**Stand-on tow tractor for mail centres**

**Who and why**
- A public postal operator moves roll cages in trains through narrow sorting halls. Its present tractors are too wide for the new aisles.
- It buys by tender, judged on price and upkeep. We plan on 400 tractors a year.

**Work**
- Tow 2,000 kg on level indoor concrete at 6 km/h or more, with a standing driver of up to 110 kg.
- Stop the full train from top speed within 3 m, even when power fails.
- Throw a warning spot on the floor at least 5 m ahead.

**Size**
- Overall: at most 750 mm wide and 1,650 mm long. Turning radius at most 1,400 mm.
- Step-up at most 130 mm; floor for the feet at least 400 mm deep.
- At most 700 kg with battery, for the goods lifts.

**Must fit**
- The operator's 24 V battery pool: trays 620 x 210 x 627 mm, 190 kg, with 160 A DIN connectors. One person changes a battery without a crane.
- Drawbar eyes for a 25 mm pin, 30 mm thick, at heights of 175, 230 and 280 mm. They pull with up to 2,000 N and weigh up to 50 kg.

**Safety and upkeep**
- EN ISO 3691-1.
- It stops when the driver steps off. Emergency stops are in reach of the driver and of a person at the coupling.
- A person beside it can creep it back to a drawbar.
- The depot changes the driving tyre with hand tools, leaving the drive in place.

**Cost and making**
- At most €9,000 ex works, without battery.
- We build steel-framed industrial trucks. There is no money for injection moulds or press tools, and final assembly has one small crew.

---

**What the train asks of one tyre**

I start with the forces. Cages on hard castors roll at about 2% of their weight. With 2,000 kg of train and up to 740 kg of tractor and driver, that is 2,740 x 9.81 x 0.02 = 540 N. On a 250 mm wheel it needs 67 Nm. A 24 V induction motor of 1.5 kW gives 4.8 Nm at 3,000 rpm. Through 20:1 at 92% that becomes 88 Nm at 150 rpm, or 7.1 km/h. Its peak of 14 Nm gives 258 Nm, nearly four times the 67 Nm, to start the train.

Stopping is harder, because only the tractor brakes. So the driven wheel must carry most of the weight, and this settles much of the layout.

**Where the wheels, the battery and the driver go**

The battery is the largest given piece. Laid lengthwise, it would add 620 - 210 = 410 mm to the tractor and make it about 1,870 mm long, well over the limit. Laid across, its 620 mm sets the width instead. Rubber buffers of 12 mm at each end and thin side skins bring the body to 650 mm.

A step of 130 mm leaves no height for a 150 mm motor under the platform, so the drive goes in front, the battery behind it, then the driver, then the hitch. About two thirds of the weight then rests on the front.

Two front wheels steering to 45° would turn about a point 1,000 mm off the centreline. With this wheelbase of 1,000 mm the front corner would sweep √(1,325² + 1,220²) = 1,800 mm. A single front wheel that steers 90° each way turns the tractor about the middle of its rear axle, and the bumper's corner sweeps 1,253 mm. I take the single wheel, driven and steered.

The motor could turn with that wheel, but its heavy leads would then twist by up to 90° each way. I stand it upright on a fixed 20 mm carrier plate, on the steering axis. Only the gear case turns, on a bought four-point ball ring, and no wire goes to it. A splined quill joins motor and gears. A helical pair of 15 and 75 teeth and a bevel pair of 10 and 40 make the 20:1. Taper roller bearings carry the wheel shaft. With 4.6 kN on the wheel and 53 mm from wheel to bearing, the 35 mm shaft sees 244 Nm, or about 58 MPa in bending. The brake's 400 Nm adds 48 MPa in shear, and the tyre's side grip, 4,600 N x 0.8 x 0.125 m = 460 Nm, another 109 MPa in bending. Together that is about 187 MPa, against a yield of 650 MPa for tempered 42CrMo4; fatigue must still be worked out.

Turning the loaded wheel on the spot takes roughly 4,600 N x 0.8 x 0.025 m = 90 Nm. A mechanical link from a handle that turns 60° to a wheel that turns 90° would ask about 400 N of each hand. So the handle only turns a sensor, and a 300 W servo steers. Its 40:1 gearbox and a 5:1 ring gear give 152 Nm rated and about 300 Nm peak, at 90° a second.

If power failed in a bend, nothing in a plain servo would hold the wheel's angle while the train pushes. So this one has a spring-applied holding brake of 1.5 Nm, which makes 1.5 x 200 = 300 Nm at the wheel. Even if the tyre bears only on its edge, its grip turns it with no more than 4,600 N x 0.8 x 0.0375 m = 138 Nm, which leaves room for the weight that braking throws forward. The brake adds cost, and 35 mm of height.

**Keeping a three-wheeler upright**

With two thirds of the weight in front, the support triangle is only about 0.32 x 270 = 86 mm wide each side at the centre of gravity. That is too little in a bend. Two bought castors, 234 mm to each side, hold it up. Each is preloaded to 1,000 N against its own stop. Over 1,000 N it yields, by about 6 mm at most.

The castors hang 4 mm clear of the floor. Set to touch it, they would press with about 1,500 N each in a hollow 2 mm deep under the drive wheel. That would leave the wheel 4,000 - 0.88 x 3,000 = 1,360 N, and the train would need over 6 m to stop. Such a hollow and 2 mm of tyre wear lower the castors by 0.88 x 4 = 3.5 mm. Whether the last 0.5 mm covers setting error and the tyre's extra squash in braking isn't worked out yet. The inverter also slows the tractor in bends.

**The driver's floor**

The floor is also the presence switch. A 4 mm S355 plate rides on nine sprung posts in a 3 x 3 grid and sinks 8 mm onto their shoulders. The springs total about 31 N/mm and start 9 mm compressed. Less the floor's own weight, it is fully down at about 420 N, so a light driver holds it. Two proximity switches with opposite signals read it. All this fits into 38 mm between belly plate and floor.

Two stop buttons in series, one on the console and one on top of the backrest near the hitch, open the supply of contactor and brake. Two buttons on the left flank creep the tractor while held, by 0.3 m at most for each press, and a guard closes the wheel arch beneath them.

**Making 400 a year**

The chassis is laser-cut plate, mostly S235, with 8 mm sides, welded and powder-coated. Windows in bulkhead and belly plate save mass. The red panels are 2 and 3 mm sheet, laser-cut and, where they need it, bent or rolled. Gear case, lid and wheels are sand-cast iron: patterns are affordable at this volume, and iron gives stiff bearing seats. The bumper is ductile iron, 13 mm thick in front between its flutes, for knocks and for weight where the tyre wants it.

The price decides the console cowl. An injection mould for a part 644 mm wide can't be paid back by 400 a year, so it is vacuum-formed ABS on a simple tool. The handle's shells are sintered from nylon powder for the same reason. Motors, brake, ball ring, castors, controllers and switches are bought.

**Wires, assembly and service**

The inverter and the steering controller sit on an 8 mm aluminium panel that spreads their heat. Five harnesses leave the distribution board by five different keyed sockets, so none can be swapped. The handle's one lead runs down its hollow stem and twists by 60° each way.

The gearbox, the drive and the steering column are built on the bench. The drive is lifted in from below and held by six M12 screws, and the column drops in through the console. For a new tyre the depot steers the wheel to face forward, turns the key off, jacks the front, takes off the bumper by three screws a side and undoes five M10 screws. The battery rolls out sideways on four rollers once a hinged door is open and a gate is lifted off its studs.

**Check against the brief**

- Towing 2,000 kg at 6 km/h: met by calculation, 67 Nm needed against 88 Nm rated, at 7.1 km/h.
- Driver of 110 kg: met by calculation. One foot's 1,080 N, midway between posts 260 mm apart, bends a 130 mm strip of floor to 202 MPa, under its yield of 355 MPa; a load test is still to come.
- Stopping in 3 m: to be tested on a flat floor and in a hollow 2 mm deep, missed in a deeper one once the tyre has worn (see below). Springs shut the brake when power fails; its 20 Nm gives 400 Nm, or 3,200 N at the tyre. With the tractor at only 550 kg, grip at 0.6 allows about 2,400 N, so 2,660 kg slow at 0.9 m/s² and stop in about 2.3 m, brake delay included. The brake can therefore lock the wheel.
- Warning spot: met. The lamp at 1,381 mm, tilted 8°, reaches 9.8 m, against 5 m.
- Width: met, 674 of 750 mm over the door hinges. Length: met, about 1,462 of 1,650 mm with hitch. Turning radius: met, 1,253 of 1,400 mm.
- Step: met, 115 of 130 mm over the sill. Foot floor: met, 442 mm deep for 400 mm. Between knee pad and back pad there are only 395 mm.
- Mass: I plan on 550 kg, and a rough sum of the pieces gives 630 kg. Both meet 700 kg; the first tractor must be weighed.
- Battery: met for connector and tray, 210 mm wide between guides 214 mm apart. The one-person change needs a roller table 120 mm high, which isn't in the model yet, and is to be tested.
- Hitch: met for the heights, with 172.5, 227.5 and 282.5 mm and a 55 mm jaw. Four M12 screws share 2,000 N, 500 N each, or 2,000 x 62 / 76 / 2 = 816 N if pulled sideways, against a proof load of 49 kN for class 8.8; a pull test with 50 kg on the jaw follows.
- Stop on stepping off, two emergency stops and creeping: provided, to be tested with EN ISO 3691-1.
- Tyre change: provided for, to be tried in a depot.
- Price: not costed; quotes must settle it before release. Formed plastic, flat sheet and bought units serve it.
- One small crew for final assembly: not shown, its hours have to be added up.

Some weak spots stay open. The drive is rigid, so the tractor wants a level floor. With 2 mm of tyre wear, a hollow deeper than about 2.5 mm under the drive wheel still brings the castors down. They then take load from the wheel, and with it grip, and the train needs more than 3 m to stop. So the tractor needs braked rear wheels, or the buyer's word that his floors are flatter, which isn't in yet. The stop over a hollow must be tested. The castors must be reset for every 2 mm of tyre wear and after each new tyre; their slots allow 6 mm. The left guard hangs 20 mm over the floor and will catch a higher sill; the buyer must still name his highest, and the guard must clear it. With the castors clear, I estimate that the tractor starts to lean at about 0.17 g with a centred driver, instead of 0.23 g, and at about 0.14 g if he leans out by 100 mm; it leans about 1° before a castor carries. So the inverter allows only 0.1 g in bends, and a tilt test with the driver leaning out must confirm it. The steering's holding brake rests on a sum alone; a power cut in a bend with a full train must test it.

design.py (build123d, millimetres) builds the pieces and their assembly, and ends with product, the parts list, where each made piece names the folder of its shop programs. Its other words: bodies: what moves as one, the first standing still; joins: how the copies of a body hold; joints: a tree, each at 0 in the pose drawn; stops: copies that meet at the end of a range; couples: gears, screws, belts and cables; followers: pushed along until they touch; rolls: how it runs on the floor; springs: their two ends; cables: drawn only; order: each copy with the way it comes from, and how far; show: about six seconds of the product at work; along: threaded on before the wire is fixed; carries: the load of its use; yearly: how many are made in a year; spec: the ratings, loads, sizes and flows of such a product; drives: what moves each axis; tools: tool points with their payload. Part 1 of 5:

FILE: design.py
"""Narrow stand-on tow tractor: 650 wide, 24 V, one driven and steered wheel, tows 2,000 kg.

x runs across, y to the rear, z up from the floor; the steering axis is x = y = 0.
"""
import functools
import math

from build123d import *


def sin(angle):
    return math.sin(math.radians(angle))


def cos(angle):
    return math.cos(math.radians(angle))


def tan(angle):
    return math.tan(math.radians(angle))


def polar(radius, angles, x=0, y=0):
    return [(x + radius * cos(a), y + radius * sin(a)) for a in angles]


def both(points):
    """The points, and their twins on the other side of the middle."""
    return [(side * p[0], *p[1:]) for side in (-1, 1) for p in points]


def symmetric(points):
    """A whole outline from its right half."""
    return [*points, *[(-p[0], *p[1:]) for p in reversed(points)]]


def moved(at, points):
    return [(at[0] + u, at[1] + v) for u, v in points]


def oblong(u0, u1, v0, v1, radius=0):
    return [(u0, v0, radius), (u1, v0, radius), (u1, v1, radius), (u0, v1, radius)]


def grid(across, along):
    return [(a, b) for a in across for b in along]


# ---------------------------------------------------------------- standard sizes
PITCH = {3: 0.5, 4: 0.7, 5: 0.8, 6: 1, 8: 1.25, 10: 1.5, 12: 1.75}
TAP_DRILL = {3: 2.5, 4: 3.3, 5: 4.2, 6: 5, 8: 6.8, 10: 8.5, 12: 10.2}
CLEAR = {3: 3.4, 4: 4.5, 5: 5.5, 6: 6.6, 8: 9, 10: 11, 12: 13.5}
CAP_HEAD = {3: 5.5, 4: 7, 5: 8.5, 6: 10, 8: 13, 10: 16, 12: 18}  # ISO 4762
BUTTON_HEAD = {4: 7.6, 5: 9.5, 6: 10.5, 8: 14, 10: 17.5}  # ISO 7380
HEX_KEY = {3: 2.5, 4: 3, 5: 4, 6: 5, 8: 6, 10: 8, 12: 10}
CLINCH = {5: (6.4, 8.7, 2), 6: (8.7, 11, 4)}  # hole, body, height
KEYS = {16: (5, 5, 3, 2.3), 20: (6, 6, 3.5, 2.8), 28: (8, 7, 4, 3.3), 35: (10, 8, 5, 3.3)}  # DIN 6885: width, height, depth in shaft, in hub
CIRCLIPS = {25: (23.9, 1.2, 31), 28: (26.6, 1.5, 35)}  # DIN 471: groove, thickness, outside
BEARINGS = {"6005": (25, 47, 12, 32), "6205": (25, 52, 15, 33.6),
            "30204": (20, 47, 15.25, 32), "30206": (30, 62, 17.25, 50), "30207": (35, 72, 18.25, 52)}  # bore, outside, width, inner ring
TAPER_RINGS = {"30204": (14, 12), "30206": (16, 14), "30207": (17, 15)}  # ISO 355: width of the cone, and of the cup
CUP_SHIMS, CUP_SHIM_T = {"30204": 37, "30206": 50, "30207": 56}, 0.5  # DIN 988 bores; the pack behind each cup sets end play and the bevel gears' backlash
PULLER_D, PULLER_ROOM = {"30204": 41, "30206": 56}, 4  # the relief behind a cup in a blind seat, where a puller's claws take shims and cup
SPLINE = {"module": 1, "teeth": 14, "backlash": 0.15}  # involute; the backlash lets the quill lean by 0.7 degrees
BUTTON_HOLE, DISPLAY_HOLE = 22.3, 52.5  # IEC 60947 panel hole; 52 mm round gauge
SLIP, TIGHT, CONE_TIGHT = 0.04, 0.012, 0.025  # off the shaft in a locating fit; on the shaft under a ball bearing (k5), and under a taper roller bearing (m6)
CUP_TIGHT, HUB_TIGHT = 0.012, 0.02  # off the bore round the cup of a taper roller bearing (K7, a light tap), and round a pressed-in ball bearing (N7)
CROWN_TIGHT, GEAR_TIGHT = 0.045, 0.035  # on the shaft under crown wheel and helical wheel (s6 in H6); they go on at 150 C, and friction carries twice the brake's torque
BOARD_T = 1.6

# ---------------------------------------------------------------- body
HALF, SKIN = 325, 3  # half the width; sheet of the red panels
NOSE_Y, NOSE_R = -215, 45
SHOULDER_Z, SEAM_Z, SKIRT_Z, GAP = 1088, 430, 252, 3
VEE_TOP, VEE_FOOT, VEE_Z = 202, 152, 876
SHOULDER_SCREWS = both([(250, 1032)])
LOCK_AT, LOCK_D, LOCK_ROOM, CAM_Y = (186, 883), 16, 25, -198
PANEL_HALF, PANEL_Z0, PANEL_Z1, PANEL_T, PANEL_Y, PANEL_DEPTH = 262, 410, 845, 2, -218, 32
GRIP_SLOT = symmetric([(106, 734, 10), (134, 775, 4)])
POCKET_HALF, POCKET_Z0, POCKET_Z1, POCKET_DEPTH, POCKET_LAP, POCKET_WALL = 142, 726, 800, 24, 14, 2
SILL_LEDGE_Z, PEGS = 405, both([(180, -198)])
BUMPER_Y0, BUMPER_Y1, BUMPER_Z0, BUMPER_Z1, BUMPER_HALF, BUMPER_WALL = -220, -70, 37, 352, 327, 13
BUMPER_EDGE_R, GROOVES_Z, GROOVE_HALF, GROOVE_DEPTH = 20, (169, 244), 228, 6  # the upward lips of the two flutes
BUMPER_SCREWS = both([(286, 100), (286, 290)])
COWL_TOP, COWL_WALL, COWL_EDGE_R = 1205, 4, 18
COWL_LEAN = {"side": 15, "front": 22, "rear": 8}
CONSOLE_Z, RAMP_Y0, RAMP_Y1, RAMP_R = 1140, 55, 150, 70  # fingers keep 25 of room under the grips at full lock
RAMP = math.degrees(math.atan2(COWL_TOP - CONSOLE_Z, RAMP_Y1 - RAMP_Y0))
STRIP_L, STRIP_H, STRIP_Y, STRIP_Z, STRIP_LEAN, STRIP_SCREWS = 177, 18, -174, 1159, 3, both([(70, 0)])
TONGUE_HALF, TONGUE_Z0, TONGUE_WALL, TONGUE_LEAN = 228, 858, 2.8, 6
BADGE_D, BADGE_Z = 80, 997
CONDUIT_AT, CONDUIT_HOLE = (-185, -84), 24
STOP_AT, KEY_AT = both([(265, 395)])  # on the console, a hand's breadth from the grips

# ---------------------------------------------------------------- hoop and lamp
HOOP_X, HOOP_Y, HOOP_Z, HOOP_D, HOOP_R, TUBE_WALL = 262, -90, 1640, 25, 55, 2
GUARD_X, GUARD_Z, GUARD_D, GUARD_R, BAR_Z = 147, 1331, 20, 40, 1520
STAY_Z, STAY_D = 1555, 6
FOOT_IN, FOOT_OUT, FOOT_W, FOOT_H, FOOT_LUG, FOOT_SEAT = 57, 50, 40, 64, 12, 10
FOOT_HOLES, FOOT_CLAMPS = [(-38, -10), (-38, 10)], [(30, 20), (30, 46)]
MAST_HALF, MAST_Z0, MAST_TOP, MAST_T, MAST_DEPTH = 122, 1256, 1625, 2.5, 24
MAST_Y = HOOP_Y + GUARD_D / 2
CAP_SCREWS = both([(80, 1600)])
CLAMPS_X, CLAMP_W, CLAMP_HOLES, CLAMP_T = (-35, 82), 28, (24, -42), 2
LINER_T, LINER_SQUEEZED = 2.5, 2
LAMP_Y, LAMP_Z, LAMP_W, LAMP_H, LAMP_DEPTH, LAMP_TILT, EMITTERS = -122, 1381, 104, 60, 44, 8, both([(24, 0)])
LAMP_SCREWS, LAMP_LEAD = both([(25, LAMP_Z)]), 14

# ---------------------------------------------------------------- chassis
SIDE_T, BELLY_Z, BELLY_T, SILL_Z = 8, 55, 6, 115
SIDE_X = HALF - SKIN
INNER_X, BELLY_TOP = SIDE_X - SIDE_T, BELLY_Z + BELLY_T
BULKHEAD_Y, BULKHEAD_T, KNEE_Y, KNEE_T, BODY_END = 205, 6, 435, 3, 470
BAY_Y0, BAY_Y1, BAY_TOP = 215, 432, 930
GAS_Y0, GAS_Y1, GAS_Z, HOOK_Y = 228, 420, 985, 330  # the bar between bay and gas vent takes a lifting hook, over the centre of gravity
DECK_Z, DECK_T, DECK_Y = 1055, 6, -140
DECK_TOP = DECK_Z + DECK_T
BRIDGE_Y0, BRIDGE_Y1, BRIDGE_HALF, BRIDGE_T = -137, 35, 250, 8
LEDGE_T, LEDGE_W, LEDGE_Y0, LEDGE_Y1 = 15, 60, -50, 150
LEDGE_SCREWS = both([(282, y) for y in (-25, 50, 125)])
MOUNT_T, MOUNT_R, MOUNT_LEG, MOUNT_Z = 8, 10, 92, (BUMPER_SCREWS[0][1] + BUMPER_SCREWS[1][1]) / 2
MOUNT_HOLES = [(35, -40), (35, 40), (75, 0)]  # behind the bumper, and above its mount's middle
MOUNT_SCREWS = moved((BUMPER_Y1, MOUNT_Z), MOUNT_HOLES)
BOX_Y, BOX_Z, BOX_T = 890, 300, 4
TAIL_Y, TAIL_T, TAIL_Z, TAIL_END = 1104, 12, 400, 1125
CHEEK_X, CHEEK_T, CHEEK_Z = 230, 12, 235
DOOR_Y = 170
HOOD_SCREWS = grid((-45, 145), (470, 750, 1025))
APRON_SCREWS = [(-45, 380), (145, 380), (-30, 300), (145, 300)]
HINGE_Y, HINGES_Z, HINGE_H, HINGE_D, HINGE_T, HINGE_HOLE, DOOR_RANGE = DOOR_Y - GAP / 2, (540, 950), 60, 12, 5, 18, 120
HINGE_SCREWS, DOOR_SCREWS = ([(HINGE_Y + way * HINGE_HOLE, z + up * HINGE_HOLE) for z in HINGES_Z for up in (-1, 1)] for way in (-1, 1))
LATCH_AT, LATCH_BACK, DOOR_DROP = (400, 900), -SKIN - SIDE_T - 2.7, 18  # the cam turns up behind the side plate; the door is offered up that much low
DOOR_SLOTS, DOOR_SLOT_L, DOOR_SLOT_W = grid((277, 371), [top - 14 * k for top in (DECK_Z - 4, 856) for k in range(5)]), 84, 8  # gas leaves right under the deck, and air comes in over the cells
GATE_SCREWS, GATE_STUD_D, GATE_STUD_HEAD, GATE_STUD_L, GATE_LIFT = grid((192, 449), (150, 222)), 12, 20, 7, 16
BACKREST_SCREWS = grid((965, 1075), (335, 395))
CASTOR_AT, CASTOR_H, CASTOR_PLATE, CASTOR_HOLES = (234, 120), 160, (100, 85, 5), grid((-40, 40), (-30, 30))
CASTOR_D, CASTOR_W, CASTOR_TRAIL, CASTOR_PIVOT, CASTOR_SWING = 80, 40, 28, (-32, 62), 6  # the wheel gives way only over 1,000 N, and by 6 at most, so with the castors' clearance the tractor leans by about 3 degrees at most
CASTOR_SPRING, CASTOR_SPRING_AT = {"wire": 9, "outer": 40, "fitted_length": 49}, (10, 90)  # ISO 10243 die spring, extra heavy
CASTOR_STOP, CASTOR_STOP_D = (-8, 76), 8  # this pin takes the preload, so a castor that comes down carries 1,000 N before it yields
CASTOR_BRACKET_T, CASTOR_BRACKET_TOP, CASTOR_CLEAR, TYRE_WEAR = 10, 262, 4, 10  # the castors hang clear of the floor, for a hollow and wear of 2 each; their brackets go up in their slots at every 2 that the drive tyre wears
CASTOR_SCREWS = [(CASTOR_AT[1] + y, 207) for y in (-24, 24)]
HARNESS_HOLE, POWER_HOLE, POWER_CABLE_D, POWER_PITCH = (-296, 77), (286, 880), 11, 13  # x, z
HARNESS_CLIPS, CLIP_LIFT = [(HARNESS_HOLE[0], z) for z in (250, 450, 650)], 30
DECK_HOLES, DECK_WINDOWS = [(0, 140), (0, 70), CONDUIT_AT], [(-110, 130, -105, 5), (-280, -50, 50, 185), (50, 280, 50, 185)]
VENTS_Y, VENTS_Z = 50, range(560, 700, 22)

# ---------------------------------------------------------------- battery bay and platform
BATTERY = (620, 210, 627)  # DIN 43535 narrow 24 V tray
BAY_Y = (BAY_Y0 + BAY_Y1) / 2
ROLLERS_X, ROLLER_D, ROLLER_Z, ROLLER_AXLE = (-225, -75, 75, 225), 40, 100, 12
TRAY_HALF, TRAY_W, TRAY_T = 275, 206, 3
GUIDE_HALF, GUIDE_H, GUIDE_T, GUIDE_Z, GATE_T = 280, 30, 5, 390, 4
BATTERY_Z = ROLLER_Z + ROLLER_D / 2
FLOOR_Z, FLOOR_T, MAT_T, FLOOR_TRAVEL, FLOOR_Y0, FLOOR_Y1, FLOOR_HALF = 99, 4, 10, 8, 443, 885, 310
FLOOR_PLAN, BUFFER_PLAN, BUFFER_T = oblong(-FLOOR_HALF, FLOOR_HALF, FLOOR_Y0, FLOOR_Y1, 12), oblong(-80, 80, -35, 35, 10), SIDE_X - BATTERY[0] / 2
FLOOR_Y = (FLOOR_Y0 + FLOOR_Y1) / 2
FLOOR_POSTS, POST_D, POST_GUIDE = grid((-260, 0, 260), [FLOOR_Y + y for y in (-180, 0, 180)]), 18, 12
FLOOR_SPRING = {"wire": 2.2, "outer": 26, "active_coils": 5, "free_length": 47, "fitted_length": FLOOR_Z - BELLY_TOP}
FLOOR_SWITCHES, FLOOR_SWITCH_SCREWS = [(0, FLOOR_Y + y) for y in (-32, 32)], both([(23, 0)])  # two channels; the middle post between them keeps the floor off their faces
FLOOR_SWITCH_GAP = 1.2  # under the trodden floor; each switches at 6, which takes 180 to 280 N, and the free floor is beyond its assured release
BACK_Z, BACK_RISE, BACK_FLANGE, COVER_T = 1000, 1150, 40, 1.5
COVER_SCREWS = both([(301, z) for z in (460, 715, 965)])
PAD_W, PAD_H, PAD_T, PAD_Z, PAD_BOARD_T, PAD_SCREWS = 380, 340, 56, 990, 5, both([(140, 120), (140, -120)])
INCH_BUTTONS = [(990, 900), (1050, 900)]  # y, z on the left flank
REAR_STOP_AT = (-250, 1020)  # on top of the backrest, over the inch buttons and in reach of the hitch
REAR_HARNESS_X, KNEE_PAD_T = -150, 20

# ---------------------------------------------------------------- rear wheels and hitch
WHEELBASE, TRACK, REAR_D, REAR_W, REAR_RIM, REAR_SPIGOT = 1000, 540, 180, 60, 150, 24
TOE_HALF, TOE_Z0, TOE_Z1, TOE_T, TOE_RETURN = 120, 20, 220, 4, 86  # the guard of the left wheel, under the inch buttons
TOE_SCREWS = moved((WHEELBASE, 0), [*both([(88, 160)]), (0, 205)])
HITCH_STEP, HITCH_X = 55, 38
HITCH_ROWS = [90 + HITCH_STEP * k for k in range(6)]
HITCH_Z = (HITCH_ROWS[1] + HITCH_ROWS[4]) / 2
JAW_HOLES = grid((-HITCH_X, HITCH_X), (-1.5 * HITCH_STEP, 1.5 * HITCH_STEP))
JAW_GAP, JAW_LIP, JAW_HALF, JAW_SEAT, JAW_TOP, JAW_BOSS, JAW_PIN_Y = 55, 15, 58, 13, 92, 48, 62
PIN_D, PIN_PLAY, PIN_LIFT, PIN_TIP, PIN_HEAD, PIN_HANDLE_D = 25, 0.3, 85, -55, 24, 12  # DIN 15170 pin coupling
RETAINER_Z, RETAINER_X, PIN_GROOVE_W, PIN_GROOVE_X = 70, 22, 7, 9
PLUNGER_Z, PLUNGER_PIN_D, PLUNGER_NOSE, PLUNGER_STROKE, PLUNGER_HOLE = 62, 6, 9, 7, 7.5  # opposite the retainer; it locks the pin down, or holds it up
PIN_HANDLE_PATH, PIN_HANDLE_R = [(-18, 0, 0), (47, 0, 0), (47 + 65 * cos(20), 0, 65 * sin(20))], 30

# ---------------------------------------------------------------- drive unit
WHEEL_D, WHEEL_W, WHEEL_RIM = 250, 75, 210
AXLE_Z = WHEEL_D / 2
WEB_X0, WEB_X1, HUB_PILOT, HUB_X0, HUB_X1, HUB_D = -20, -8, 60, -18, 28, 58
HUB_TAPER, TAPER_X = 1 / 10, 30  # DIN 1448; the nut, at 200 Nm, draws the hub on so that friction alone carries 600 Nm
HUB_DRAW, HUB_WASHER_T = 3, 6  # the taper ends that far inside the hub; the nut bears on a hardened washer
WHEEL_SCREWS = polar(43, range(36, 360, 72))
LAY_X = 93  # centre distance of the helical stage
HELICAL = {"module": 2, "teeth": (15, 75), "shift": 0.3, "backlash": 0.1, "z0": 274, "z1": 296}
HELIX = math.degrees(math.acos(HELICAL["module"] * sum(HELICAL["teeth"]) / 2 / LAY_X))
BEVEL = {"module": 4, "teeth": (10, 40), "shift": 0.4, "backlash": 0.15, "face": 24}
BEVEL_HEAD = 48.5  # the pinion's heel is turned down to pass through its shims and cup
NOSE_X, INNER_BEARING_X, CROWN_X0, CROWN_X1, CASE_SIDE_X, CASE_MOUTH, CASE_FLANGE = 32, 44, 80, 131, 140, 172, 202
SEAL_D, SEAL_W, SEAT_LEAD = 62, 7, 1.5  # the 35 x 62 x 7 wheel seal goes in past a lead-in of 30 degrees, up to a shoulder
CROWN_HUB, CROWN_WEB, WHEEL_WINDOW, WHEEL_WINDOWS = 54, 114, 22, polar(48, range(30, 360, 60))
SIDE_COVER_T, SIDE_COVER_SCREWS, DRAIN_AT = 9, polar(93.5, [22.5 + 45 * k for k in range(8)]), (72, 0)
OIL_Z = HELICAL["z0"] + 9  # filled through the breather's hole up to the level plug, so that the helical wheel dips
LOW_BEARING_Z, GEAR_HUB_Z0, GEAR_HUB_Z1, CASE_TOP, LID_TOP, RING_Z, BOSS_TOP, BOSS_D = 218, 271, 297, 304, 329, 351, 370, 84
LOBES = [(LAY_X, 102, 82), (0, 88, 62)]  # centre, flange radius, room radius
LID_SCREWS = polar(92, (30, 90, 270, 330), LAY_X) + polar(77, range(90, 271, 45))
DOWEL_D, DOWEL_L, DOWEL_DEPTH, DOWEL_ANGLE = 8, 24, 11, 60
DIAMOND_D, DIAMOND_LAND, DIAMOND_WAIST = 7.97, 1.6, 6  # a round dowel places the lid; a diamond pin clocks it, and leaves the holes' distance free by 0.07 each way
DIAMOND_TIGHT = 0.02  # on its shank (p6 in H7), so that it can't turn
LID_DOWELS, LID_SEAT, LID_PILOT, BREATHER_AT = polar(92, (DOWEL_ANGLE, DOWEL_ANGLE + 180), LAY_X), 9, BOSS_D - SLIP, (150, 42)
INPUT_BEARING_Z, INPUT_BORE, INPUT_TOP, SEAL_CAP_T, SEAL_CAP_SCREWS = 307, 46, 387, 11, polar(35, range(45, 360, 90))
QUILL_Z, QUILL_L, QUILL_TEETH_L, QUILL_WAIST = 368, 48, 12, 11  # it floats between motor and pinion, and takes up 0.4 of offset; their fits leave 0.2
STEER = {"module": 3, "teeth": (18, 90), "backlash": 0.15, "width": 20}
STEER_X = -STEER["module"] * sum(STEER["teeth"]) / 2
RING_ID, RING_RACE, RING_OD, RING_H = 120, 185, 250, 25
RING_SCREWS, RACE_SCREWS = (polar(r, [22.5 + 45 * k for k in range(8)]) for r in (75, 112))
CARRIER_Z, CARRIER_T, CARRIER_RECESS = 379, 20, 3
CARRIER_TOP, RING_SEAT_D = CARRIER_Z + CARRIER_T, RING_OD + 0.06
STEER_RANGE, STOP_R, STOP_D, STOP_H = 90, 170, 20, 28
STOP_POSTS = polar(STOP_R, (STEER_RANGE + 10, -STEER_RANGE - 10))
SECTOR_ANGLE, SECTOR_ARC, SECTOR_R0, SECTOR_R1, SECTOR_T, SECTOR_SCREWS = -45, STEER_RANGE + 5, 96, 144, 3, polar(110, (-20, 20))  # its edge lies under the centre switch when the wheel is straight
CENTRE_SWITCH_AT, FILLER_D = polar(137, [SECTOR_ANGLE])[0], 32
MOTOR_SPIGOT, MOTOR_SHAFT, MOTOR_FLANGE_T, MOTOR_D, MOTOR_L, SHAFT_END_Z = 110, 16, 12, 150, 240, INPUT_TOP + 2
MOTOR_SCREWS, BRAKE_SCREWS, ENCODER_SCREWS = polar(88, range(45, 360, 90)), polar(56, (90, 210, 330)), both([(24, 0)])
MOTOR_TOP, BRAKE_FLANGE_T, BRAKE_H = CARRIER_TOP + MOTOR_L, 6, 52
BRAKE_Z = MOTOR_TOP + BRAKE_FLANGE_T
STUB_OUT, STUB_HOLE_L, ENCODER_GAP = 4, 12, 1.5  # the rotor's end over the brake, its tapped centre hole, and the air over the encoder's magnet
MAGNET_SCREW, MAGNET_SCREW_L, MAGNET_FLATS, MAGNET_HEAD_H = 5, 8, 10, 5
STUB_TOP = BRAKE_Z + BRAKE_H + STUB_OUT
MOTOR_STUDS = [(108, y, MOTOR_TOP - 35) for y in (-26, 0, 26)]
GEARMOTOR_SPIGOT, GEARMOTOR_SHAFT, GEARMOTOR_L, GEARMOTOR_SCREWS = 60, 20, 250, grid((-38, 38), (-38, 38))
STEER_PINION_Z = LID_TOP - 2

# ---------------------------------------------------------------- handle
HANDLE_Y, HANDLE_RANGE, BAR_HALF, HANDLEBAR_D, HANDLEBAR_Z, GRIP_L = 350, 60, 215, 22, 1195, 100
COLUMN_TOP, COLUMN_SPIGOT, COLUMN_FLANGE_T, COLUMN_SCREWS = 1160, 56, 8, polar(38, range(45, 360, 90))
STANDOFFS, STANDOFF_H, COLUMN_PLATE_T = grid((-125, 125), (-45, 45)), 50, 8  # the column is built on the bench, and drops in through the console
COLUMN_PLATE_Z = DECK_TOP + STANDOFF_H
COLUMN_PLATE_TOP, COLUMN_FOOT = COLUMN_PLATE_Z + COLUMN_PLATE_T, COLUMN_PLATE_Z + 1
COLUMN_OPENING, COLUMN_COVER, COLUMN_COVER_T, COVER_GROOVE_D, COLUMN_COVER_HOLES = (188, 72), (214, 86), 2, 56, [(200, -60), (200, 60)]  # half lengths and widths
COWL_POSTS = both(moved((0, HANDLE_Y), COLUMN_COVER_HOLES))
STEM_Z0, STEM_BORE, HEAD_Z0, HEAD_Z1, HEAD_D = 1079, 12, 1168, 1213, 52
SHELL_HALF, SHELL_Y0, SHELL_Y1, SHELL_TOP, SHELL_WALL = 88, -88, 84, 1230, 3
SHELL_SCREWS, SHELL_SEATS, BAR_SCREWS = both([(62, -38), (68, 26)]), [(0, -21), (0, 21)], both([(17, 0)])
THROTTLE_Y, THROTTLE_HALF, THROTTLE_SQUARE, THROTTLE_RANGE, THROTTLE_SCREWS = 52, 106, 6, 30, both([(27, 64)])
HORN_BUTTON_AT = (-38, -40)
LEVER_Z, LEVER_T, LEVER_W, LEVER_HUB, LEVER_STOP_R, LEVER_STOP_D = 1097, 12, 18, 23, 55, 12
SENSOR_Z, SENSOR_POST_D, SENSOR_POSTS = 1093, 12, polar(55, (110, 250))
STOP_ANGLE = HANDLE_RANGE + math.degrees(math.asin((LEVER_W + LEVER_STOP_D) / 2 / LEVER_STOP_R))
LEVER_STOPS = polar(LEVER_STOP_R, (-STOP_ANGLE, STOP_ANGLE))
# The lever's back is a heart cam of two arcs, on which a sprung arm rubs. The handle leaves the middle at 2.5 Nm and takes 5.4 at full lock; a third of that is friction, which damps it.
HEART_R, HEART_CENTRES, HEART_END = 39, polar(12, (-HANDLE_RANGE, HANDLE_RANGE)), -9
ARM_Z, ARM_T, ARM_PIVOT, ARM_PIVOT_D, ARM_SHOULDER, ARM_NOSE_R, ARM_SWING = 1099, 10, (-52, -52), 10, 12, 8, 14
ARM_NOSE_X = HEART_CENTRES[1][0] - math.sqrt((HEART_R + ARM_NOSE_R) ** 2 - HEART_CENTRES[1][1] ** 2)  # its centre, with the nose on both arcs
ARM_TAIL, ANCHOR, SPRING_PIN_D, SPRING_Z, HOOK_REACH = (-103, -52), (-103, 35), 8, 1088, 4.5  # each hook lies that far behind its pin's axis, in the neck
CENTRING_SPRING = {"wire": 3, "outer": 19, "active_coils": 17, "free_length": 80, "fitted_length": ANCHOR[1] - ARM_TAIL[1] + 2 * HOOK_REACH}

# ---------------------------------------------------------------- electrics; x and z on the panel
E_HALF, E_Z0, E_Z1, E_T = 262, 660, 1000, 8
E_Y = BULKHEAD_Y - E_T
E_NOTCH, E_SCREWS = (-92, 845), [(-245, 677), (245, 677), (245, 983), (-75, 983)]
INVERTER_AT, INVERTER_SCREWS, INVERTER_STUDS = (130, 765), grid((-82, 82), (-62, 62)), (-56, -28, 0, 28, 56)
STEER_DRIVER_AT, STEER_DRIVER_SCREWS = (-40, 750), grid((-68, 68), (-42, 42))
CONTACTOR_AT, CONTACTOR_SCREWS = (75, 920), both([(36, 0)])
FUSE_AT, FUSE_SCREWS = (190, 935), both([(48, 0)])
BRANCH_FUSES, BRANCH_FUSE_SCREWS = [(-15, 825), (190, 875)], both([(34, 0)])  # steering, control
HORN_AT = (-15, 895)
PLUG_AT, PLUG_SCREWS, PLUG_LIFT = (-100, POWER_HOLE[1]), [(0, -34), (0, 34)], 39
MAIN_BOARD, MAIN_BOARD_AT, MAIN_BOARD_HOLES, BOARD_LIFT = (130, 100), (-188, 775), grid((-59, 59), (-44, 44)), 8  # in plain view through the service opening
MAIN_SOCKETS = {  # one for each harness, each of another keyed and latching family, so that no plug fits a wrong socket: place, size, kind
    "Supply": ((54, 23), (12, 12, 15), "Molex Mega-Fit connector, 2 ways"), "Console": ((-36, 39), (26.5, 9.5, 13), "Molex Mini-Fit Jr connector, 12 ways"),
    "Panel": ((40, -41), (18.5, 7.5, 10), "Molex Micro-Fit 3.0 connector, 10 ways"), "Lights": ((40, 41), (16, 8.5, 11), "JST VH connector, 4 ways"),
    "Rear": ((-34, -42), (32.5, 6.5, 9.5), "JST XA connector, 12 ways")}
SOCKET_HOLES = [("Supply", grid([0], (-2.85, 2.85)), 1.8), ("Supply", both([(6.2, -3.2)]), 3), ("Lights", both([(2, 0), (5.9, 0)]), 1.7)]  # for the thicker pins and the pegs
PLUG_BACK = 9  # a plug stands that far out of its socket
HANDLE_BOARD, HANDLE_BOARD_AT, HANDLE_BOARD_HOLES = (76, 40), (0, -52, 1175), both([(33, 0)])
HANDLE_SOCKETS = {"bus": (0, 14), "throttle": (20, 14), "horn": (-19, 14)}

UP, DOWN, LEFT, RIGHT, FRONT, REAR = (0, 0, 1), (0, 0, -1), (-1, 0, 0), (1, 0, 0), (0, -1, 0), (0, 1, 0)


# ================================================================ sketches and features
def outline(points, plane=Plane.XY):
    """A face through (u, v) corners; a third number rounds that corner, or chamfers it if negative."""
    corners, ends = [Vector(p[0], p[1]) for p in points], []
    for k, (corner, point) in enumerate(zip(corners, points)):
        size = point[2] if len(point) > 2 else 0
        back, on = (corners[k - 1] - corner).normalized(), (corners[(k + 1) % len(corners)] - corner).normalized()
        half = back.get_angle(on) / 2
        leg = size / tan(half) if size > 0 else -size
        middle = corner + (back + on).normalized() * (size / sin(half) - size) if size > 0 else None
        ends.append((corner + back * leg, middle, corner + on * leg))
    edges = []
    for (start, middle, end), following in zip(ends, ends[1:] + ends[:1]):
        if (end - start).length > 1e-6:
            edges.append(Edge.make_line(start, end) if middle is None else Edge.make_three_point_arc(start, middle, end))
        if (following[0] - end).length > 1e-6:
            edges.append(Edge.make_line(end, following[0]))
    face = Face(Wire(edges))
    return plane.from_local_coords(face if face.normal_at().Z > 0 else -face)


def section(points):
    """The half section (radius, height) of a round piece."""
    return outline(points, Plane.XZ)


def folded(points, thickness, radii, plane=Plane.XY):
    """The section of a bent sheet: one face follows the points, the metal lies to their left; radii are the inner ones."""
    line = [Vector(*p) for p in points]
    ways = [(b - a).normalized() for a, b in zip(line, line[1:])]
    lefts = [Vector(-w.Y, w.X) for w in ways]
    near, far = [points[0]], [tuple(line[0] + lefts[0] * thickness)[:2]]
    for k, radius in enumerate(radii, 1):
        turns_left = ways[k - 1].cross(ways[k]).Z > 0
        mitre = (lefts[k - 1] + lefts[k]) * (thickness / (1 + lefts[k - 1].dot(lefts[k])))
        near.append((*points[k], radius + thickness * turns_left))
        far.append((*tuple(line[k] + mitre)[:2], radius + thickness * (not turns_left)))
    return outline([*near, points[-1], tuple(line[-1] + lefts[-1] * thickness)[:2], *reversed(far)], plane)


def level(z):
    return Plane.XY.offset(z)


def frontal(y):
    """x and z at that y; it faces the front."""
    return Plane.XZ.offset(-y)


def lateral(x):
    """y and z at that x; it faces right."""
    return Plane.YZ.offset(x)


def spots(plane, points, flip=False):
    """Places on a plane, z along its normal."""
    return [plane.location * Pos(*p) * Rot(180 * flip, 0, 0) for p in points]


def flanks(points, x=HALF):
    """Places on both flanks, z outward."""
    return spots(lateral(-x), points, True) + spots(lateral(x), points)


class Rod(BasePartObject):
    """A cylinder between two heights."""

    def __init__(self, diameter, z0, z1, mode=Mode.ADD):
        super().__init__(Solid.make_cylinder(diameter / 2, abs(z1 - z0), level(min(z0, z1))), mode=mode)


class Bore(Rod):
    """A flat-ended hole between two heights."""

    def __init__(self, diameter, z0, z1):
        super().__init__(diameter, z0, z1, Mode.SUBTRACT)


class Tapped(BasePartObject):
    """A blind tapped hole down from z = 0, with its core hole and the drill's point."""

    def __init__(self, size, depth):
        core, floor = TAP_DRILL[size] / 2, -depth - 3 * PITCH[size]
        shape = section([(0, 0), (size / 2, 0), (size / 2, -depth), (core, -depth), (core, floor), (0, floor - core / tan(59))])
        super().__init__(Solid.revolve(shape, 360, Axis.Z), mode=Mode.SUBTRACT)


class LeadIn(BasePartObject):
    """The chamfer at the mouth of a bore that goes down from z = 0."""

    def __init__(self, diameter, size, rotation=(0, 0, 0)):
        super().__init__(Solid.make_cone(diameter / 2 - 1, diameter / 2 + size, size + 1, level(-size - 1)), rotation, mode=Mode.SUBTRACT)


def spline_plan():
    """The corners of the hollow spline round the quill, whose gap lies toward +x."""
    pitch_r, step = SPLINE["module"] * SPLINE["teeth"] / 2, 360 / SPLINE["teeth"]
    involute = lambda angle: math.degrees(tan(angle)) - angle
    half = lambda r: step / 4 + involute(20) - involute(math.degrees(math.acos(min(pitch_r * cos(20) / r, 1))))
    flank = [pitch_r + SPLINE["module"] * rise for rise in (-1.05, -0.3, 0.2, 0.7, 1.2)]
    return [polar(r, [step * (k + 0.5) + side * half(r)])[0] for k in range(SPLINE["teeth"]) for side in (-1, 1) for r in flank[::-side]]


def keyway(shaft, z):
    """The keyway of a hub, toward +x."""
    width, _, _, depth = KEYS[shaft]
    return outline(oblong(0, shaft / 2 + depth, -width / 2, width / 2), level(z))


def keyseat(shaft, z0, z1):
    """The floor of a round-ended keyseat in a shaft, toward +x."""
    width, _, depth, _ = KEYS[shaft]
    return outline(oblong(-width / 2, width / 2, z0, z1, width / 2), lateral(shaft / 2 - depth))


def tooth_gap(module, teeth, shift, backlash, helix=0):
    """The gap between two involute teeth, toward +x, as the hob leaves it."""
    pitch_r, pressure = module * teeth / 2 / cos(helix), math.atan(tan(20) / cos(helix))
    base, root, tip = pitch_r * math.cos(pressure), pitch_r + module * (shift - 1.25), pitch_r + module * (shift + 1.2)
    involute = lambda angle: math.tan(angle) - angle
    gap = (math.pi / 2 - 2 * shift * tan(20)) / teeth + backlash / 2 / pitch_r
    half = lambda r: gap - involute(pressure) + involute(math.acos(min(base / r, 1)))
    at = lambda r, angle, side: (r * math.cos(angle), side * r * math.sin(angle))
    blend = (0.3 + 2 / teeth - max(shift, 0) / 3) * module
    radii = [root + blend + (tip - root - blend) * k / 6 for k in range(7)]
    floor = half(radii[0]) - 1.05 * blend / root
    edges = [Edge.make_line(at(root, floor, -1), at(root, floor, 1)), Edge.make_line(at(tip, half(tip), -1), at(tip, half(tip), 1))]
    for side in (-1, 1):
        edges.append(Edge.make_spline([at(r, half(r), side) for r in radii]))
        edges.append(Edge.make_tangent_arc(at(root, floor, side), (0, side), at(radii[0], half(radii[0]), side)))
    return Face(Wire.combine(edges)[0])


def helical_gap(which, z0, z1):
    """One gap of the helical pinion (0, right hand) or wheel (1, left hand)."""
    hand, teeth = 1 - 2 * which, HELICAL["teeth"][which]
    twist = hand * math.degrees(tan(HELIX) / (LAY_X * teeth / sum(HELICAL["teeth"])))
    face = tooth_gap(HELICAL["module"], teeth, hand * HELICAL["shift"], HELICAL["backlash"], HELIX)
    start = Pos(0, 0, z0) * Rot(0, 0, twist * (z0 - (HELICAL["z0"] + HELICAL["z1"]) / 2))
    return Solid.extrude_linear_with_rotation(face.moved(start), (0, 0, z0), (0, 0, z1 - z0), twist * (z1 - z0))


def bevel_cone(which):
    """Cone distance, and the pitch, root and face angles of the bevel pinion (0) or crown wheel (1)."""
    module, shift = BEVEL["module"], BEVEL["shift"] * (1 - 2 * which)
    reach = module * math.hypot(*BEVEL["teeth"]) / 2
    pitch = math.degrees(math.atan2(BEVEL["teeth"][which], BEVEL["teeth"][1 - which]))
    rise = lambda modules: pitch + math.degrees(math.atan(module * modules / reach))
    return reach, pitch, rise(shift - 1.25), rise(shift + 1)


def bevel_corner(which, distance, angle, apex):
    """Radius and height where the cone of that angle meets the back cone at that distance."""
    length = distance / cos(angle - bevel_cone(which)[1])
    return length * sin(angle), apex + length * cos(angle)


def bevel_gap_section(which):
    """The gap between two spherical involute teeth at the heel; the apex is the origin."""
    reach, pitch, root, face = bevel_cone(which)
    teeth, shift = BEVEL["teeth"][which], BEVEL["shift"] * (1 - 2 * which)
    base = math.degrees(math.asin(sin(pitch) * cos(20)))
    unwound = lambda a: math.acos(min(cos(a) / cos(base), 1)) / sin(base) - math.acos(min(tan(base) / tan(a), 1))
    gap = (math.pi / 2 - 2 * shift * tan(20) + BEVEL["backlash"] / BEVEL["module"]) / teeth
    axis = Vector(sin(pitch), 0, cos(pitch))

    def flank(angle, side):
        turn = side * (gap - unwound(pitch) + unwound(angle))
        ray = Vector(sin(angle) * math.cos(turn), sin(angle) * math.sin(turn), cos(angle))
        return ray * (reach / ray.dot(axis))

    angles = [root + 1 + (face - root - 0.5) * k / 6 for k in range(7)]
    middle = lambda angle: Vector(sin(angle), 0, cos(angle)) * (reach / cos(angle - pitch))
    edges = [Edge.make_spline([flank(a, side) for a in angles]) for side in (-1, 1)]
    edges += [Edge.make_three_point_arc(flank(angle, -1), middle(through), flank(angle, 1)) for angle, through in ((angles[0], root), (angles[-1], face + 1))]
    return Wire.combine(edges)[0]


def bevel_gap(which, apex):
    heel = bevel_gap_section(which)
    return Solid.make_loft([heel.scale(size, about=(0, 0, 0)) for size in (0.66, 1.05)], True).moved(Pos(0, 0, apex))


def scoop(centre, walls, radius, inset):
    """A pocket with rounded corners: what lies behind all the (point, outward normal) walls, grown by inset."""
    pocket = Solid.make_box(600, 600, 600, Plane(Vector(centre) - Vector(300, 300, 300)))
    for point, normal in walls:
        way = Vector(normal).normalized()
        pocket = pocket.split(Plane(Vector(point) + way * inset, z_dir=way), Keep.BOTTOM)
    on_wall = lambda edge: sum(abs((edge.center() - Vector(p)).dot(Vector(n).normalized()) - inset) < 1e-4 for p, n in walls) == 2
    return pocket.fillet(radius + inset, [edge for edge in pocket.edges() if on_wall(edge)])


# ================================================================ body
BUMPER_INSIDE = BUMPER_HALF - BUMPER_WALL + 2
BUMPER_ROOM = symmetric([(BUMPER_INSIDE - (BUMPER_Y1 - BUMPER_Y0) * tan(2), BUMPER_Y0 + BUMPER_WALL, NOSE_R - 10), (BUMPER_INSIDE + 10 * tan(2), BUMPER_Y1 + 10)])


def bumper_casting():
    draft, lug, end, inside = 1.2, 19, BUMPER_Y1, BUMPER_INSIDE
    lean = lambda y: (end - y) * tan(draft)
    with BuildPart() as bumper:
        plan = [(BUMPER_HALF - lean(BUMPER_Y0), BUMPER_Y0, NOSE_R), (BUMPER_HALF, end)]
        extrude(outline(symmetric(plan)), amount=BUMPER_Z1 + 10)
        side = [(BUMPER_Y0, BUMPER_Z0 + lean(BUMPER_Y0)), (end, BUMPER_Z0), (end, BUMPER_Z1), (BUMPER_Y0, BUMPER_Z1 - lean(BUMPER_Y0))]
        extrude(outline(side, Plane.YZ), amount=BUMPER_HALF + 10, both=True, mode=Mode.INTERSECT)
        for z in (BUMPER_Z0, BUMPER_Z1):
            fillet([edge for edge in bumper.edges() if abs(edge.center().Z - z) < 5 and edge.center().Y < end - 1], BUMPER_EDGE_R)
        extrude(outline(BUMPER_ROOM), amount=BUMPER_Z1 + 10, mode=Mode.SUBTRACT)
        for x, z in BUMPER_SCREWS:  # lugs for the screws
            way = math.copysign(1, x)
            shapes = []
            for y in (end, BUMPER_Y0 + 26):
                grow = (BUMPER_Y1 - y) * tan(1.5)
                corners = [(x - way * (lug + grow), z - lug - grow, 14), (way * (inside + 4), z - lug - grow), (way * (inside + 4), z + lug + grow), (x - way * (lug + grow), z + lug + grow, 14)]
                shapes.append(outline(corners, frontal(y)))
            tip = [(x - way * (lug + 4), z - lug - 4, 14), (x - way * 2, z - lug - 4), (x - way * 2, z + lug + 4), (x - way * (lug + 4), z + lug + 4, 14)]
            loft([*shapes, outline(tip, frontal(BUMPER_Y0 + 7))], ruled=True)
        for z in GROOVES_Z:
            mouth, floor = oblong(-GROOVE_HALF, GROOVE_HALF, z - 4, z + 42, 16), oblong(9 - GROOVE_HALF, GROOVE_HALF - 9, z + 3, z + 33, 8)
            loft([outline(mouth, frontal(BUMPER_Y0 - 1)), outline(floor, frontal(BUMPER_Y0 + GROOVE_DEPTH))], ruled=True, mode=Mode.SUBTRACT)
    return bumper.part


def make_bumper():
    with BuildPart() as bumper:
        add(bumper_casting())
        with Locations(spots(frontal(BUMPER_Y1), BUMPER_SCREWS, True)):
            Tapped(12, 26)
    return bumper.part


def nose_section(z):
    """The plan of hood and apron."""
    end = DOOR_Y - GAP
    return folded([(-HALF, end), (-HALF, NOSE_Y), (HALF, NOSE_Y), (HALF, end)], SKIN, [NOSE_R - SKIN] * 2, level(z))


def make_hood():
    opening = PANEL_HALF + GAP
    with BuildPart() as hood:
        extrude(nose_section(SEAM_Z + GAP / 2), amount=SHOULDER_Z - SEAM_Z - GAP / 2)
        vee = symmetric([(VEE_FOOT, VEE_Z, 26), (VEE_TOP, SHOULDER_Z, 10), (VEE_TOP + 30, SHOULDER_Z), (VEE_TOP + 30, SHOULDER_Z + 9)])
        for shape in (vee, oblong(-opening, opening, SEAM_Z - 30, PANEL_Z1 + GAP, 10)):
            extrude(outline(shape, frontal(NOSE_Y)), amount=-SKIN, mode=Mode.SUBTRACT)
        for points, diameter in ((SHOULDER_SCREWS, CLEAR[8]), ([LOCK_AT], LOCK_D + 0.3)):
            with Locations(spots(frontal(NOSE_Y), points)):
                Bore(diameter, 0, -SKIN)
        with Locations(flanks(HOOD_SCREWS + HINGE_SCREWS)):
            Bore(CLEAR[6], 0, -SKIN)
        for z in VENTS_Z:  # air for the motors
            extrude(outline(oblong(VENTS_Y - 55, VENTS_Y + 55, z - 4, z + 4, 4), Plane.YZ), amount=HALF, both=True, mode=Mode.SUBTRACT)
    return hood.part


def make_apron():
    opening, relief, radius = PANEL_HALF + GAP, 5, 3
    with BuildPart() as apron:
        extrude(nose_section(SKIRT_Z), amount=SEAM_Z - GAP / 2 - SKIRT_Z)
        extrude(outline(oblong(NOSE_Y - 30, BUMPER_Y1 + 2, SKIRT_Z - 30, BUMPER_Z1 + 1, 4), Plane.YZ), amount=HALF, both=True, mode=Mode.SUBTRACT)
        root = SILL_LEDGE_Z - SKIN - radius - 3
        extrude(outline(oblong(-opening, opening, root, SEAM_Z), frontal(NOSE_Y)), amount=-SKIN, mode=Mode.SUBTRACT)
        ledge = folded([(NOSE_Y + 35, SILL_LEDGE_Z), (NOSE_Y, SILL_LEDGE_Z), (NOSE_Y, root)], SKIN, [radius], Plane.YZ)
        extrude(ledge, amount=opening - relief, both=True)
        with Locations(spots(level(SILL_LEDGE_Z), PEGS)):
            Bore(CLEAR[5], 0, -SKIN)
        with Locations(flanks(APRON_SCREWS)):
            Bore(CLEAR[6], 0, -SKIN)
    return apron.part


def make_front_panel():
    radius, back = 3, PANEL_Y + PANEL_DEPTH
    notch = radius + PANEL_T + 1
    with BuildPart() as panel:
        across = [(-PANEL_HALF, back), (-PANEL_HALF, PANEL_Y), (PANEL_HALF, PANEL_Y), (PANEL_HALF, back)]
        extrude(folded(across, PANEL_T, [radius] * 2, level(PANEL_Z0 + notch)), amount=PANEL_Z1 - PANEL_Z0 - 2 * notch)
        upright = [(back, PANEL_Z1), (PANEL_Y, PANEL_Z1), (PANEL_Y, PANEL_Z0), (back, PANEL_Z0)]
        extrude(folded(upright, PANEL_T, [radius] * 2, Plane.YZ), amount=PANEL_HALF - notch, both=True)
        extrude(outline(GRIP_SLOT, frontal(PANEL_Y)), amount=-PANEL_T, mode=Mode.SUBTRACT)
        with Locations(spots(level(PANEL_Z0), PEGS)):
            Bore(8.5, 0, PANEL_T)
        catch = oblong(LOCK_AT[0] - 42, LOCK_AT[0] + 42, CAM_Y - 1.8, CAM_Y + 3.2, 1)  # slot for the lock's cam
        extrude(outline(catch, level(PANEL_Z1)), amount=-PANEL_T, mode=Mode.SUBTRACT)
    return panel.part


def pocket_skin(grow, margin=0):
    """The finger room behind the grip slot, grown by so much, on a slab in front of the flange."""
    face, lean, middle = PANEL_Y + PANEL_T, 12, (POCKET_Z0 + POCKET_Z1) / 2
    walls = [((0, face + POCKET_DEPTH, middle), REAR), ((0, face, POCKET_Z0), (0, sin(lean), -cos(lean))), ((0, face, POCKET_Z1), (0, sin(lean), cos(lean)))]
    walls += [((way * POCKET_HALF, face, middle), (way * cos(lean), sin(lean), 0)) for way in (-1, 1)]
    lap = POCKET_LAP + margin
    with BuildPart() as skin:
        add(scoop((0, face, middle), walls, 8, grow))
        split(bisect_by=frontal(face - 5), keep=Keep.BOTTOM)
        extrude(outline(oblong(-POCKET_HALF - lap, POCKET_HALF + lap, POCKET_Z0 - lap, POCKET_Z1 + lap), frontal(face + grow)), amount=10 + grow + margin)
    return skin.part


def make_grip_pocket():
    with BuildPart() as pocket:
        add(pocket_skin(POCKET_WALL))
        add(pocket_skin(0, 1), mode=Mode.SUBTRACT)
    return pocket.part


def make_panel_peg():
    """Carries the front panel."""
    collar = PANEL_Z0 - SILL_LEDGE_Z
    with BuildPart() as peg:
        revolve(section([(0, -11), (2.5, -11, -0.6), (2.5, -2), (1.9, -2), (1.9, 0), (6, 0, -0.3), (6, collar, -0.3), (3.9, collar), (3.9, collar + 2), (2, collar + 7), (0, collar + 7)]), Axis.Z)
    return peg.part


def make_battery_door():
    """Swings forward for the plug, the watering line and a change of battery."""
    with BuildPart() as door:
        extrude(outline(oblong(DOOR_Y, BODY_END, SKIRT_Z, SHOULDER_Z, 5), Plane.YZ), amount=SKIN)
        with BuildSketch(Plane.YZ), Locations(DOOR_SLOTS):
            SlotOverall(DOOR_SLOT_L, DOOR_SLOT_W)
        extrude(amount=SKIN, mode=Mode.SUBTRACT)
        for points, diameter in ((DOOR_SCREWS, CLINCH[6][0]), ([LATCH_AT], LOCK_D + 0.3)):
            with Locations(spots(Plane.YZ, points)):
                Bore(diameter, 0, SKIN)
    return door.part

def make_battery_gate():
    """Keeps the battery on its rollers."""
    neck, foot = GATE_STUD_D + 0.5, SILL_Z - 10
    with BuildPart() as gate:
        extrude(outline(oblong(DOOR_Y, BODY_END, foot, SKIRT_Z - GAP, 5), Plane.YZ), amount=GATE_T)
        with BuildSketch(Plane.YZ):
            with Locations(moved((0, -GATE_LIFT), GATE_SCREWS)):
                Circle(GATE_STUD_HEAD / 2 + 0.75)
            with Locations(moved((0, (GATE_STUD_D - neck - GATE_LIFT) / 2), GATE_SCREWS)):
                SlotCenterToCenter(GATE_LIFT, neck, 90)
            with Locations((BAY_Y, foot + 26)):  # finger hold
                SlotOverall(100, 22)
        extrude(amount=GATE_T, mode=Mode.SUBTRACT)
    return gate.part


def make_battery_buffer():
    with BuildPart() as buffer:
        extrude(outline(BUFFER_PLAN, Plane.YZ), amount=BUFFER_T)
    return buffer.part


STRIP_PLACE = Pos(0, STRIP_Y, STRIP_Z) * Rot(90 - STRIP_LEAN, 0, 0)
DISPLAY_PLACE = Pos(0, (RAMP_Y0 + RAMP_Y1) / 2, (COWL_TOP + CONSOLE_Z) / 2) * Rot(-RAMP, 0, 0)
FOOT_PLACES = [Pos(-HOOP_X, HOOP_Y, COWL_TOP) * Rot(0, 0, 180), Pos(HOOP_X, HOOP_Y, COWL_TOP)]
FOOT_SCREWS = both(moved((HOOP_X, HOOP_Y), FOOT_HOLES))
COWL_HOLES = [(spots(level(COWL_TOP), FOOT_SCREWS), 16), (spots(level(CONSOLE_Z), [STOP_AT, KEY_AT]), BUTTON_HOLE), (spots(level(COWL_TOP), [CONDUIT_AT]), CONDUIT_HOLE),
              (spots(level(CONSOLE_Z), COWL_POSTS), 8), ([DISPLAY_PLACE], DISPLAY_HOLE),
              ([STRIP_PLACE * Pos(*p) for p in STRIP_SCREWS], CLEAR[4]), ([STRIP_PLACE], 8)]


@functools.cache
def cowl_skin(inset, drop=0):
    """The cowl as a solid, inset from its outer face, and drawn on below its rim by drop."""
    side, flare = COWL_LEAN["side"], 0.25

    def corner(radius, end, rise):
        slope = (tan(side) + tan(end) + 2 * flare) * sin(45) - flare
        return radius + flare * rise - inset * ((1 / cos(side) + 1 / cos(end)) * sin(45) - math.hypot(1, slope)) / tan(22.5)

    with BuildPart() as skin:
        plans = []
        for rise in (-drop, COWL_TOP + 10 - SHOULDER_Z):
            half, front, rear = (rise * tan(COWL_LEAN[k]) + inset / cos(COWL_LEAN[k]) for k in ("side", "front", "rear"))
            right = [(SIDE_X - half, NOSE_Y + SKIN + front, corner(NOSE_R - SKIN, COWL_LEAN["front"], rise)), (SIDE_X - half, BODY_END - rear, corner(12, COWL_LEAN["rear"], rise))]
            plans.append(outline(symmetric(right), level(SHOULDER_Z + rise)))
        loft(plans, ruled=True)
        slip = inset * tan(RAMP / 2)
        roof = [(-300, COWL_TOP - inset), (RAMP_Y0 - slip, COWL_TOP - inset, RAMP_R - inset), (RAMP_Y1 - slip, CONSOLE_Z - inset, RAMP_R + inset), (500, CONSOLE_Z - inset), (500, 1300), (-300, 1300)]
        extrude(outline(roof, Plane.YZ), amount=HALF + 50, both=True, mode=Mode.SUBTRACT)
        tops = [face for face in skin.faces() if face.normal_at().Z > 0.8]
        rim = [edge for face in tops for edge in face.edges() if sum(any(edge.is_same(e) for e in top.edges()) for top in tops) == 1]
        fillet(rim, COWL_EDGE_R - inset)
        walls = [((0, STRIP_Y, STRIP_Z), (0, cos(STRIP_LEAN), -sin(STRIP_LEAN))), ((0, STRIP_Y, STRIP_Z - STRIP_H + 4), (0, sin(25), -cos(25)))]
        walls += [((way * (STRIP_L / 2 + 6), STRIP_Y, STRIP_Z), (way, 1, -0.15)) for way in (-1, 1)]
        add(scoop((0, STRIP_Y, STRIP_Z), walls, 4, inset), mode=Mode.SUBTRACT)  # niche of the light strip
        front = max(skin.faces().filter_by(lambda face: face.normal_at().Y < -0.9), key=lambda face: face.area)
        fillet(front.inner_wires()[0].edges(), COWL_WALL + 3 - inset)
    return skin.part


def column_opening():
    """The way in for the column, and for a hand to the nuts of stop button and key switch."""
    across, along = COLUMN_OPENING
    return outline(oblong(-across, across, HANDLE_Y - along, HANDLE_Y + along, 20), level(CONSOLE_Z))


def make_cowl():
    with BuildPart() as cowl:
        add(cowl_skin(0))
        add(cowl_skin(COWL_WALL, 1), mode=Mode.SUBTRACT)
        for places, diameter in COWL_HOLES:
            with Locations(places):
                Bore(diameter, 1, -COWL_WALL - 1)
        extrude(column_opening(), amount=COWL_WALL + 1, both=True, mode=Mode.SUBTRACT)
    return cowl.part


def make_column_cover():
    """One of two halves."""
    across, along = COLUMN_COVER
    with BuildPart() as cover:
        extrude(outline([(0.3, -along), (across, -along, 14), (across, along, 14), (0.3, along)]), amount=COLUMN_COVER_T)
        Bore(COVER_GROOVE_D + 1, 0, COLUMN_COVER_T)
        with Locations(COLUMN_COVER_HOLES):
            Bore(CLEAR[6], 0, COLUMN_COVER_T)
    return cover.part


TONGUE_PLACE = Pos(0, NOSE_Y + SKIN + 2, SHOULDER_Z) * Rot(90 + TONGUE_LEAN, 0, 0)
BADGE_PLACE = TONGUE_PLACE * Pos(0, (BADGE_Z - SHOULDER_Z) / cos(TONGUE_LEAN))


def tongue_skin(inset, margin=0):
    """All that lies behind the face of the cowl's tongue, inset from it."""
    face, spread, slope = NOSE_Y + SKIN, math.degrees(math.atan2(VEE_TOP - VEE_FOOT, SHOULDER_Z - VEE_Z)), 48
    walls = [(tuple(TONGUE_PLACE.position), (0, cos(TONGUE_LEAN), sin(TONGUE_LEAN))), ((0, face, VEE_Z), (0, cos(20), -sin(20)))]
    walls += [((way * VEE_FOOT, face, VEE_Z), (way * sin(slope) * cos(spread), cos(slope), -sin(slope) * sin(spread))) for way in (-1, 1)]
    with BuildPart() as skin:
        extrude(outline(oblong(-TONGUE_HALF - margin, TONGUE_HALF + margin, TONGUE_Z0 - margin, SHOULDER_Z - 0.5 + margin), frontal(face + inset)), amount=-30)
        add(scoop((0, face, BADGE_Z), walls, 12, inset), mode=Mode.SUBTRACT)
        rim = skin.edges().filter_by(lambda edge: abs(edge.center().Y - face - inset) < 0.01 and abs(edge.center().X) < VEE_TOP + 2 * inset and TONGUE_Z0 < edge.center().Z < SHOULDER_Z - 1)
        fillet(rim, TONGUE_WALL + 2 - inset)
    return skin.part


def make_cowl_tongue():
    """The cowl's dip between the shoulders, formed apart from it because of the depth of draw."""
    with BuildPart() as tongue:
        add(tongue_skin(0))
        add(tongue_skin(TONGUE_WALL, 1), mode=Mode.SUBTRACT)
        with Locations(spots(frontal(NOSE_Y + SKIN), [LOCK_AT])):
            Bore(LOCK_ROOM, 1, -TONGUE_WALL - 1)
    return tongue.part


def make_badge():
    with BuildPart() as badge:
        revolve(section([(0, 0), (BADGE_D / 2, 0), (BADGE_D / 2, 4, -1), (BADGE_D / 2 - 7, 4), (BADGE_D / 2 - 9, 6), (0, 6)]), Axis.Z)
    return badge.part


def make_cowl_post():
    """Carries the cowl's rear end."""
    height = CONSOLE_Z - COWL_WALL - DECK_TOP
    with BuildPart() as post:
        revolve(section([(3.5, 0, -0.3), (10, 0, -0.5), (10, height, -0.5), (3.5, height, -0.3)]), Axis.Z)
    return post.part


# ================================================================ hoop and lamp
def bent_tube(points, radius, diameter, wall):
    """A tube along the points, for sweep: its section and its path."""
    with BuildLine() as path:
        FilletPolyline(points, radius=radius)
    with BuildSketch(Plane(points[0], z_dir=Vector(points[1]) - Vector(points[0]))) as ring:
        Circle(diameter / 2)
        if wall:
            Circle(diameter / 2 - wall, mode=Mode.SUBTRACT)
    return ring.sketch, path.wire()


HOOP_PATH = [(x, 0, z) for x, z in symmetric([(-HOOP_X, COWL_TOP + FOOT_SEAT), (-HOOP_X, HOOP_Z)])]
GUARD_PATH = [(x, 0, z) for x, z in symmetric([(-GUARD_X, HOOP_Z - 8), (-GUARD_X, GUARD_Z)])]
CROSS_BAR_HALF = GUARD_X - 6


def make_hoop():
    with BuildPart() as hoop:
        sweep(*bent_tube(HOOP_PATH, HOOP_R, HOOP_D, TUBE_WALL))
        with Locations(both([(GUARD_X, 0, HOOP_Z)])):
            Bore(6, 0, -HOOP_D)  # vents for the zinc bath
    return hoop.part


def make_lamp_guard():
    with BuildPart() as guard:
        sweep(*bent_tube(GUARD_PATH, GUARD_R, GUARD_D, TUBE_WALL))
        with Locations(spots(Plane.YZ, [(0, HOOP_Z)])):
            Bore(HOOP_D, -HOOP_X, HOOP_X)  # coped to the hoop
    return guard.part


def make_cross_bar():
    with BuildPart() as bar:
        with BuildSketch(Plane.YZ):
            Circle(GUARD_D / 2)
            Circle(GUARD_D / 2 - TUBE_WALL, mode=Mode.SUBTRACT)
        extrude(amount=CROSS_BAR_HALF, both=True)
        with Locations(both([(GUARD_X, 0)])):
            Bore(GUARD_D, -GUARD_D, GUARD_D)  # coped to the guard
        Bore(5, 0, -GUARD_D)  # drain
    return bar.part


STAY_L = HOOP_X - HOOP_D / 2 - GUARD_X - GUARD_D / 2


def make_hoop_stay():
    with BuildPart() as stay:
        Rod(STAY_D, 0, STAY_L)
    return stay.part


def foot_side():
    return outline([(-FOOT_IN, 0), (FOOT_OUT, 0, 6), (FOOT_OUT, FOOT_H, 6), (-19, FOOT_H, 3), (-19, FOOT_LUG, 7), (-FOOT_IN, FOOT_LUG, 3)], Plane.XZ)


def make_hoop_foot():
    """A slit clamp; two screws draw it shut on the hoop."""
    with BuildPart() as foot:
        extrude(foot_side(), amount=FOOT_W / 2, both=True)
        Bore(HOOP_D + 0.1, FOOT_SEAT, FOOT_H)
        Bore(18, 0, FOOT_SEAT)
        extrude(outline(oblong(0, FOOT_OUT, -1, 1)), amount=FOOT_H, mode=Mode.SUBTRACT)
        with Locations(FOOT_HOLES):
            Bore(CLEAR[8], 0, FOOT_LUG)
        with Locations(spots(Plane.XZ, FOOT_CLAMPS)):
            Bore(CLEAR[6], 0, FOOT_W / 2)
            Bore(6, 0, -FOOT_W / 2)
    return foot.part


CLAMP_SCREWS = [(x, BAR_Z + z) for x in CLAMPS_X for z in CLAMP_HOLES]


def make_lamp_panel():
    back = MAST_Y + MAST_DEPTH
    with BuildPart() as panel:
        across = [(-MAST_HALF, back), (-MAST_HALF, MAST_Y), (MAST_HALF, MAST_Y), (MAST_HALF, back)]
        extrude(folded(across, MAST_T, [MAST_T] * 2, level(MAST_Z0)), amount=MAST_TOP - MAST_Z0)
        for points, diameter in ((CLAMP_SCREWS + LAMP_SCREWS, CLINCH[5][0]), (CAP_SCREWS, CLEAR[5]), ([(0, LAMP_Z)], LAMP_LEAD)):
            with Locations(spots(frontal(MAST_Y), points)):
                Bore(diameter, 0, -MAST_T)
    return panel.part


def make_panel_cap():
    """Holds the route sheets over the top of the hoop; it bears on the hoop, so that the panel can't swing."""
    face, top = MAST_Y + MAST_T, HOOP_Z + 30
    with BuildPart() as cap:
        side = [(face + MAST_T, MAST_TOP - 40), (face + MAST_T, top), (HOOP_Y - 22, top - 14)]
        extrude(folded(side, MAST_T, [4], Plane.YZ), amount=MAST_HALF - 8, both=True)
        with Locations(spots(frontal(face), CAP_SCREWS)):
            Bore(CLINCH[5][0], 0, -MAST_T)
    return cap.part


def make_panel_saddle():
    """A strap over the cross bar, which is the origin; with its feet tight on the panel, it squeezes its rubber liner by a fifth."""
    r, foot, top, low = GUARD_D / 2 + LINER_SQUEEZED, GUARD_D / 2, CLAMP_HOLES[0] + 9, CLAMP_HOLES[1] - 16
    with BuildPart() as clamp:
        extrude(folded([(foot, low), (foot, -r), (-r, -r), (-r, r), (foot, r), (foot, top)], CLAMP_T, [2, r - 1, r - 1, 2], Plane.YZ), amount=CLAMP_W / 2, both=True)
        with Locations(spots(frontal(foot), [(0, z) for z in CLAMP_HOLES])):
            Bore(CLEAR[5], 0, CLAMP_T)
    return clamp.part
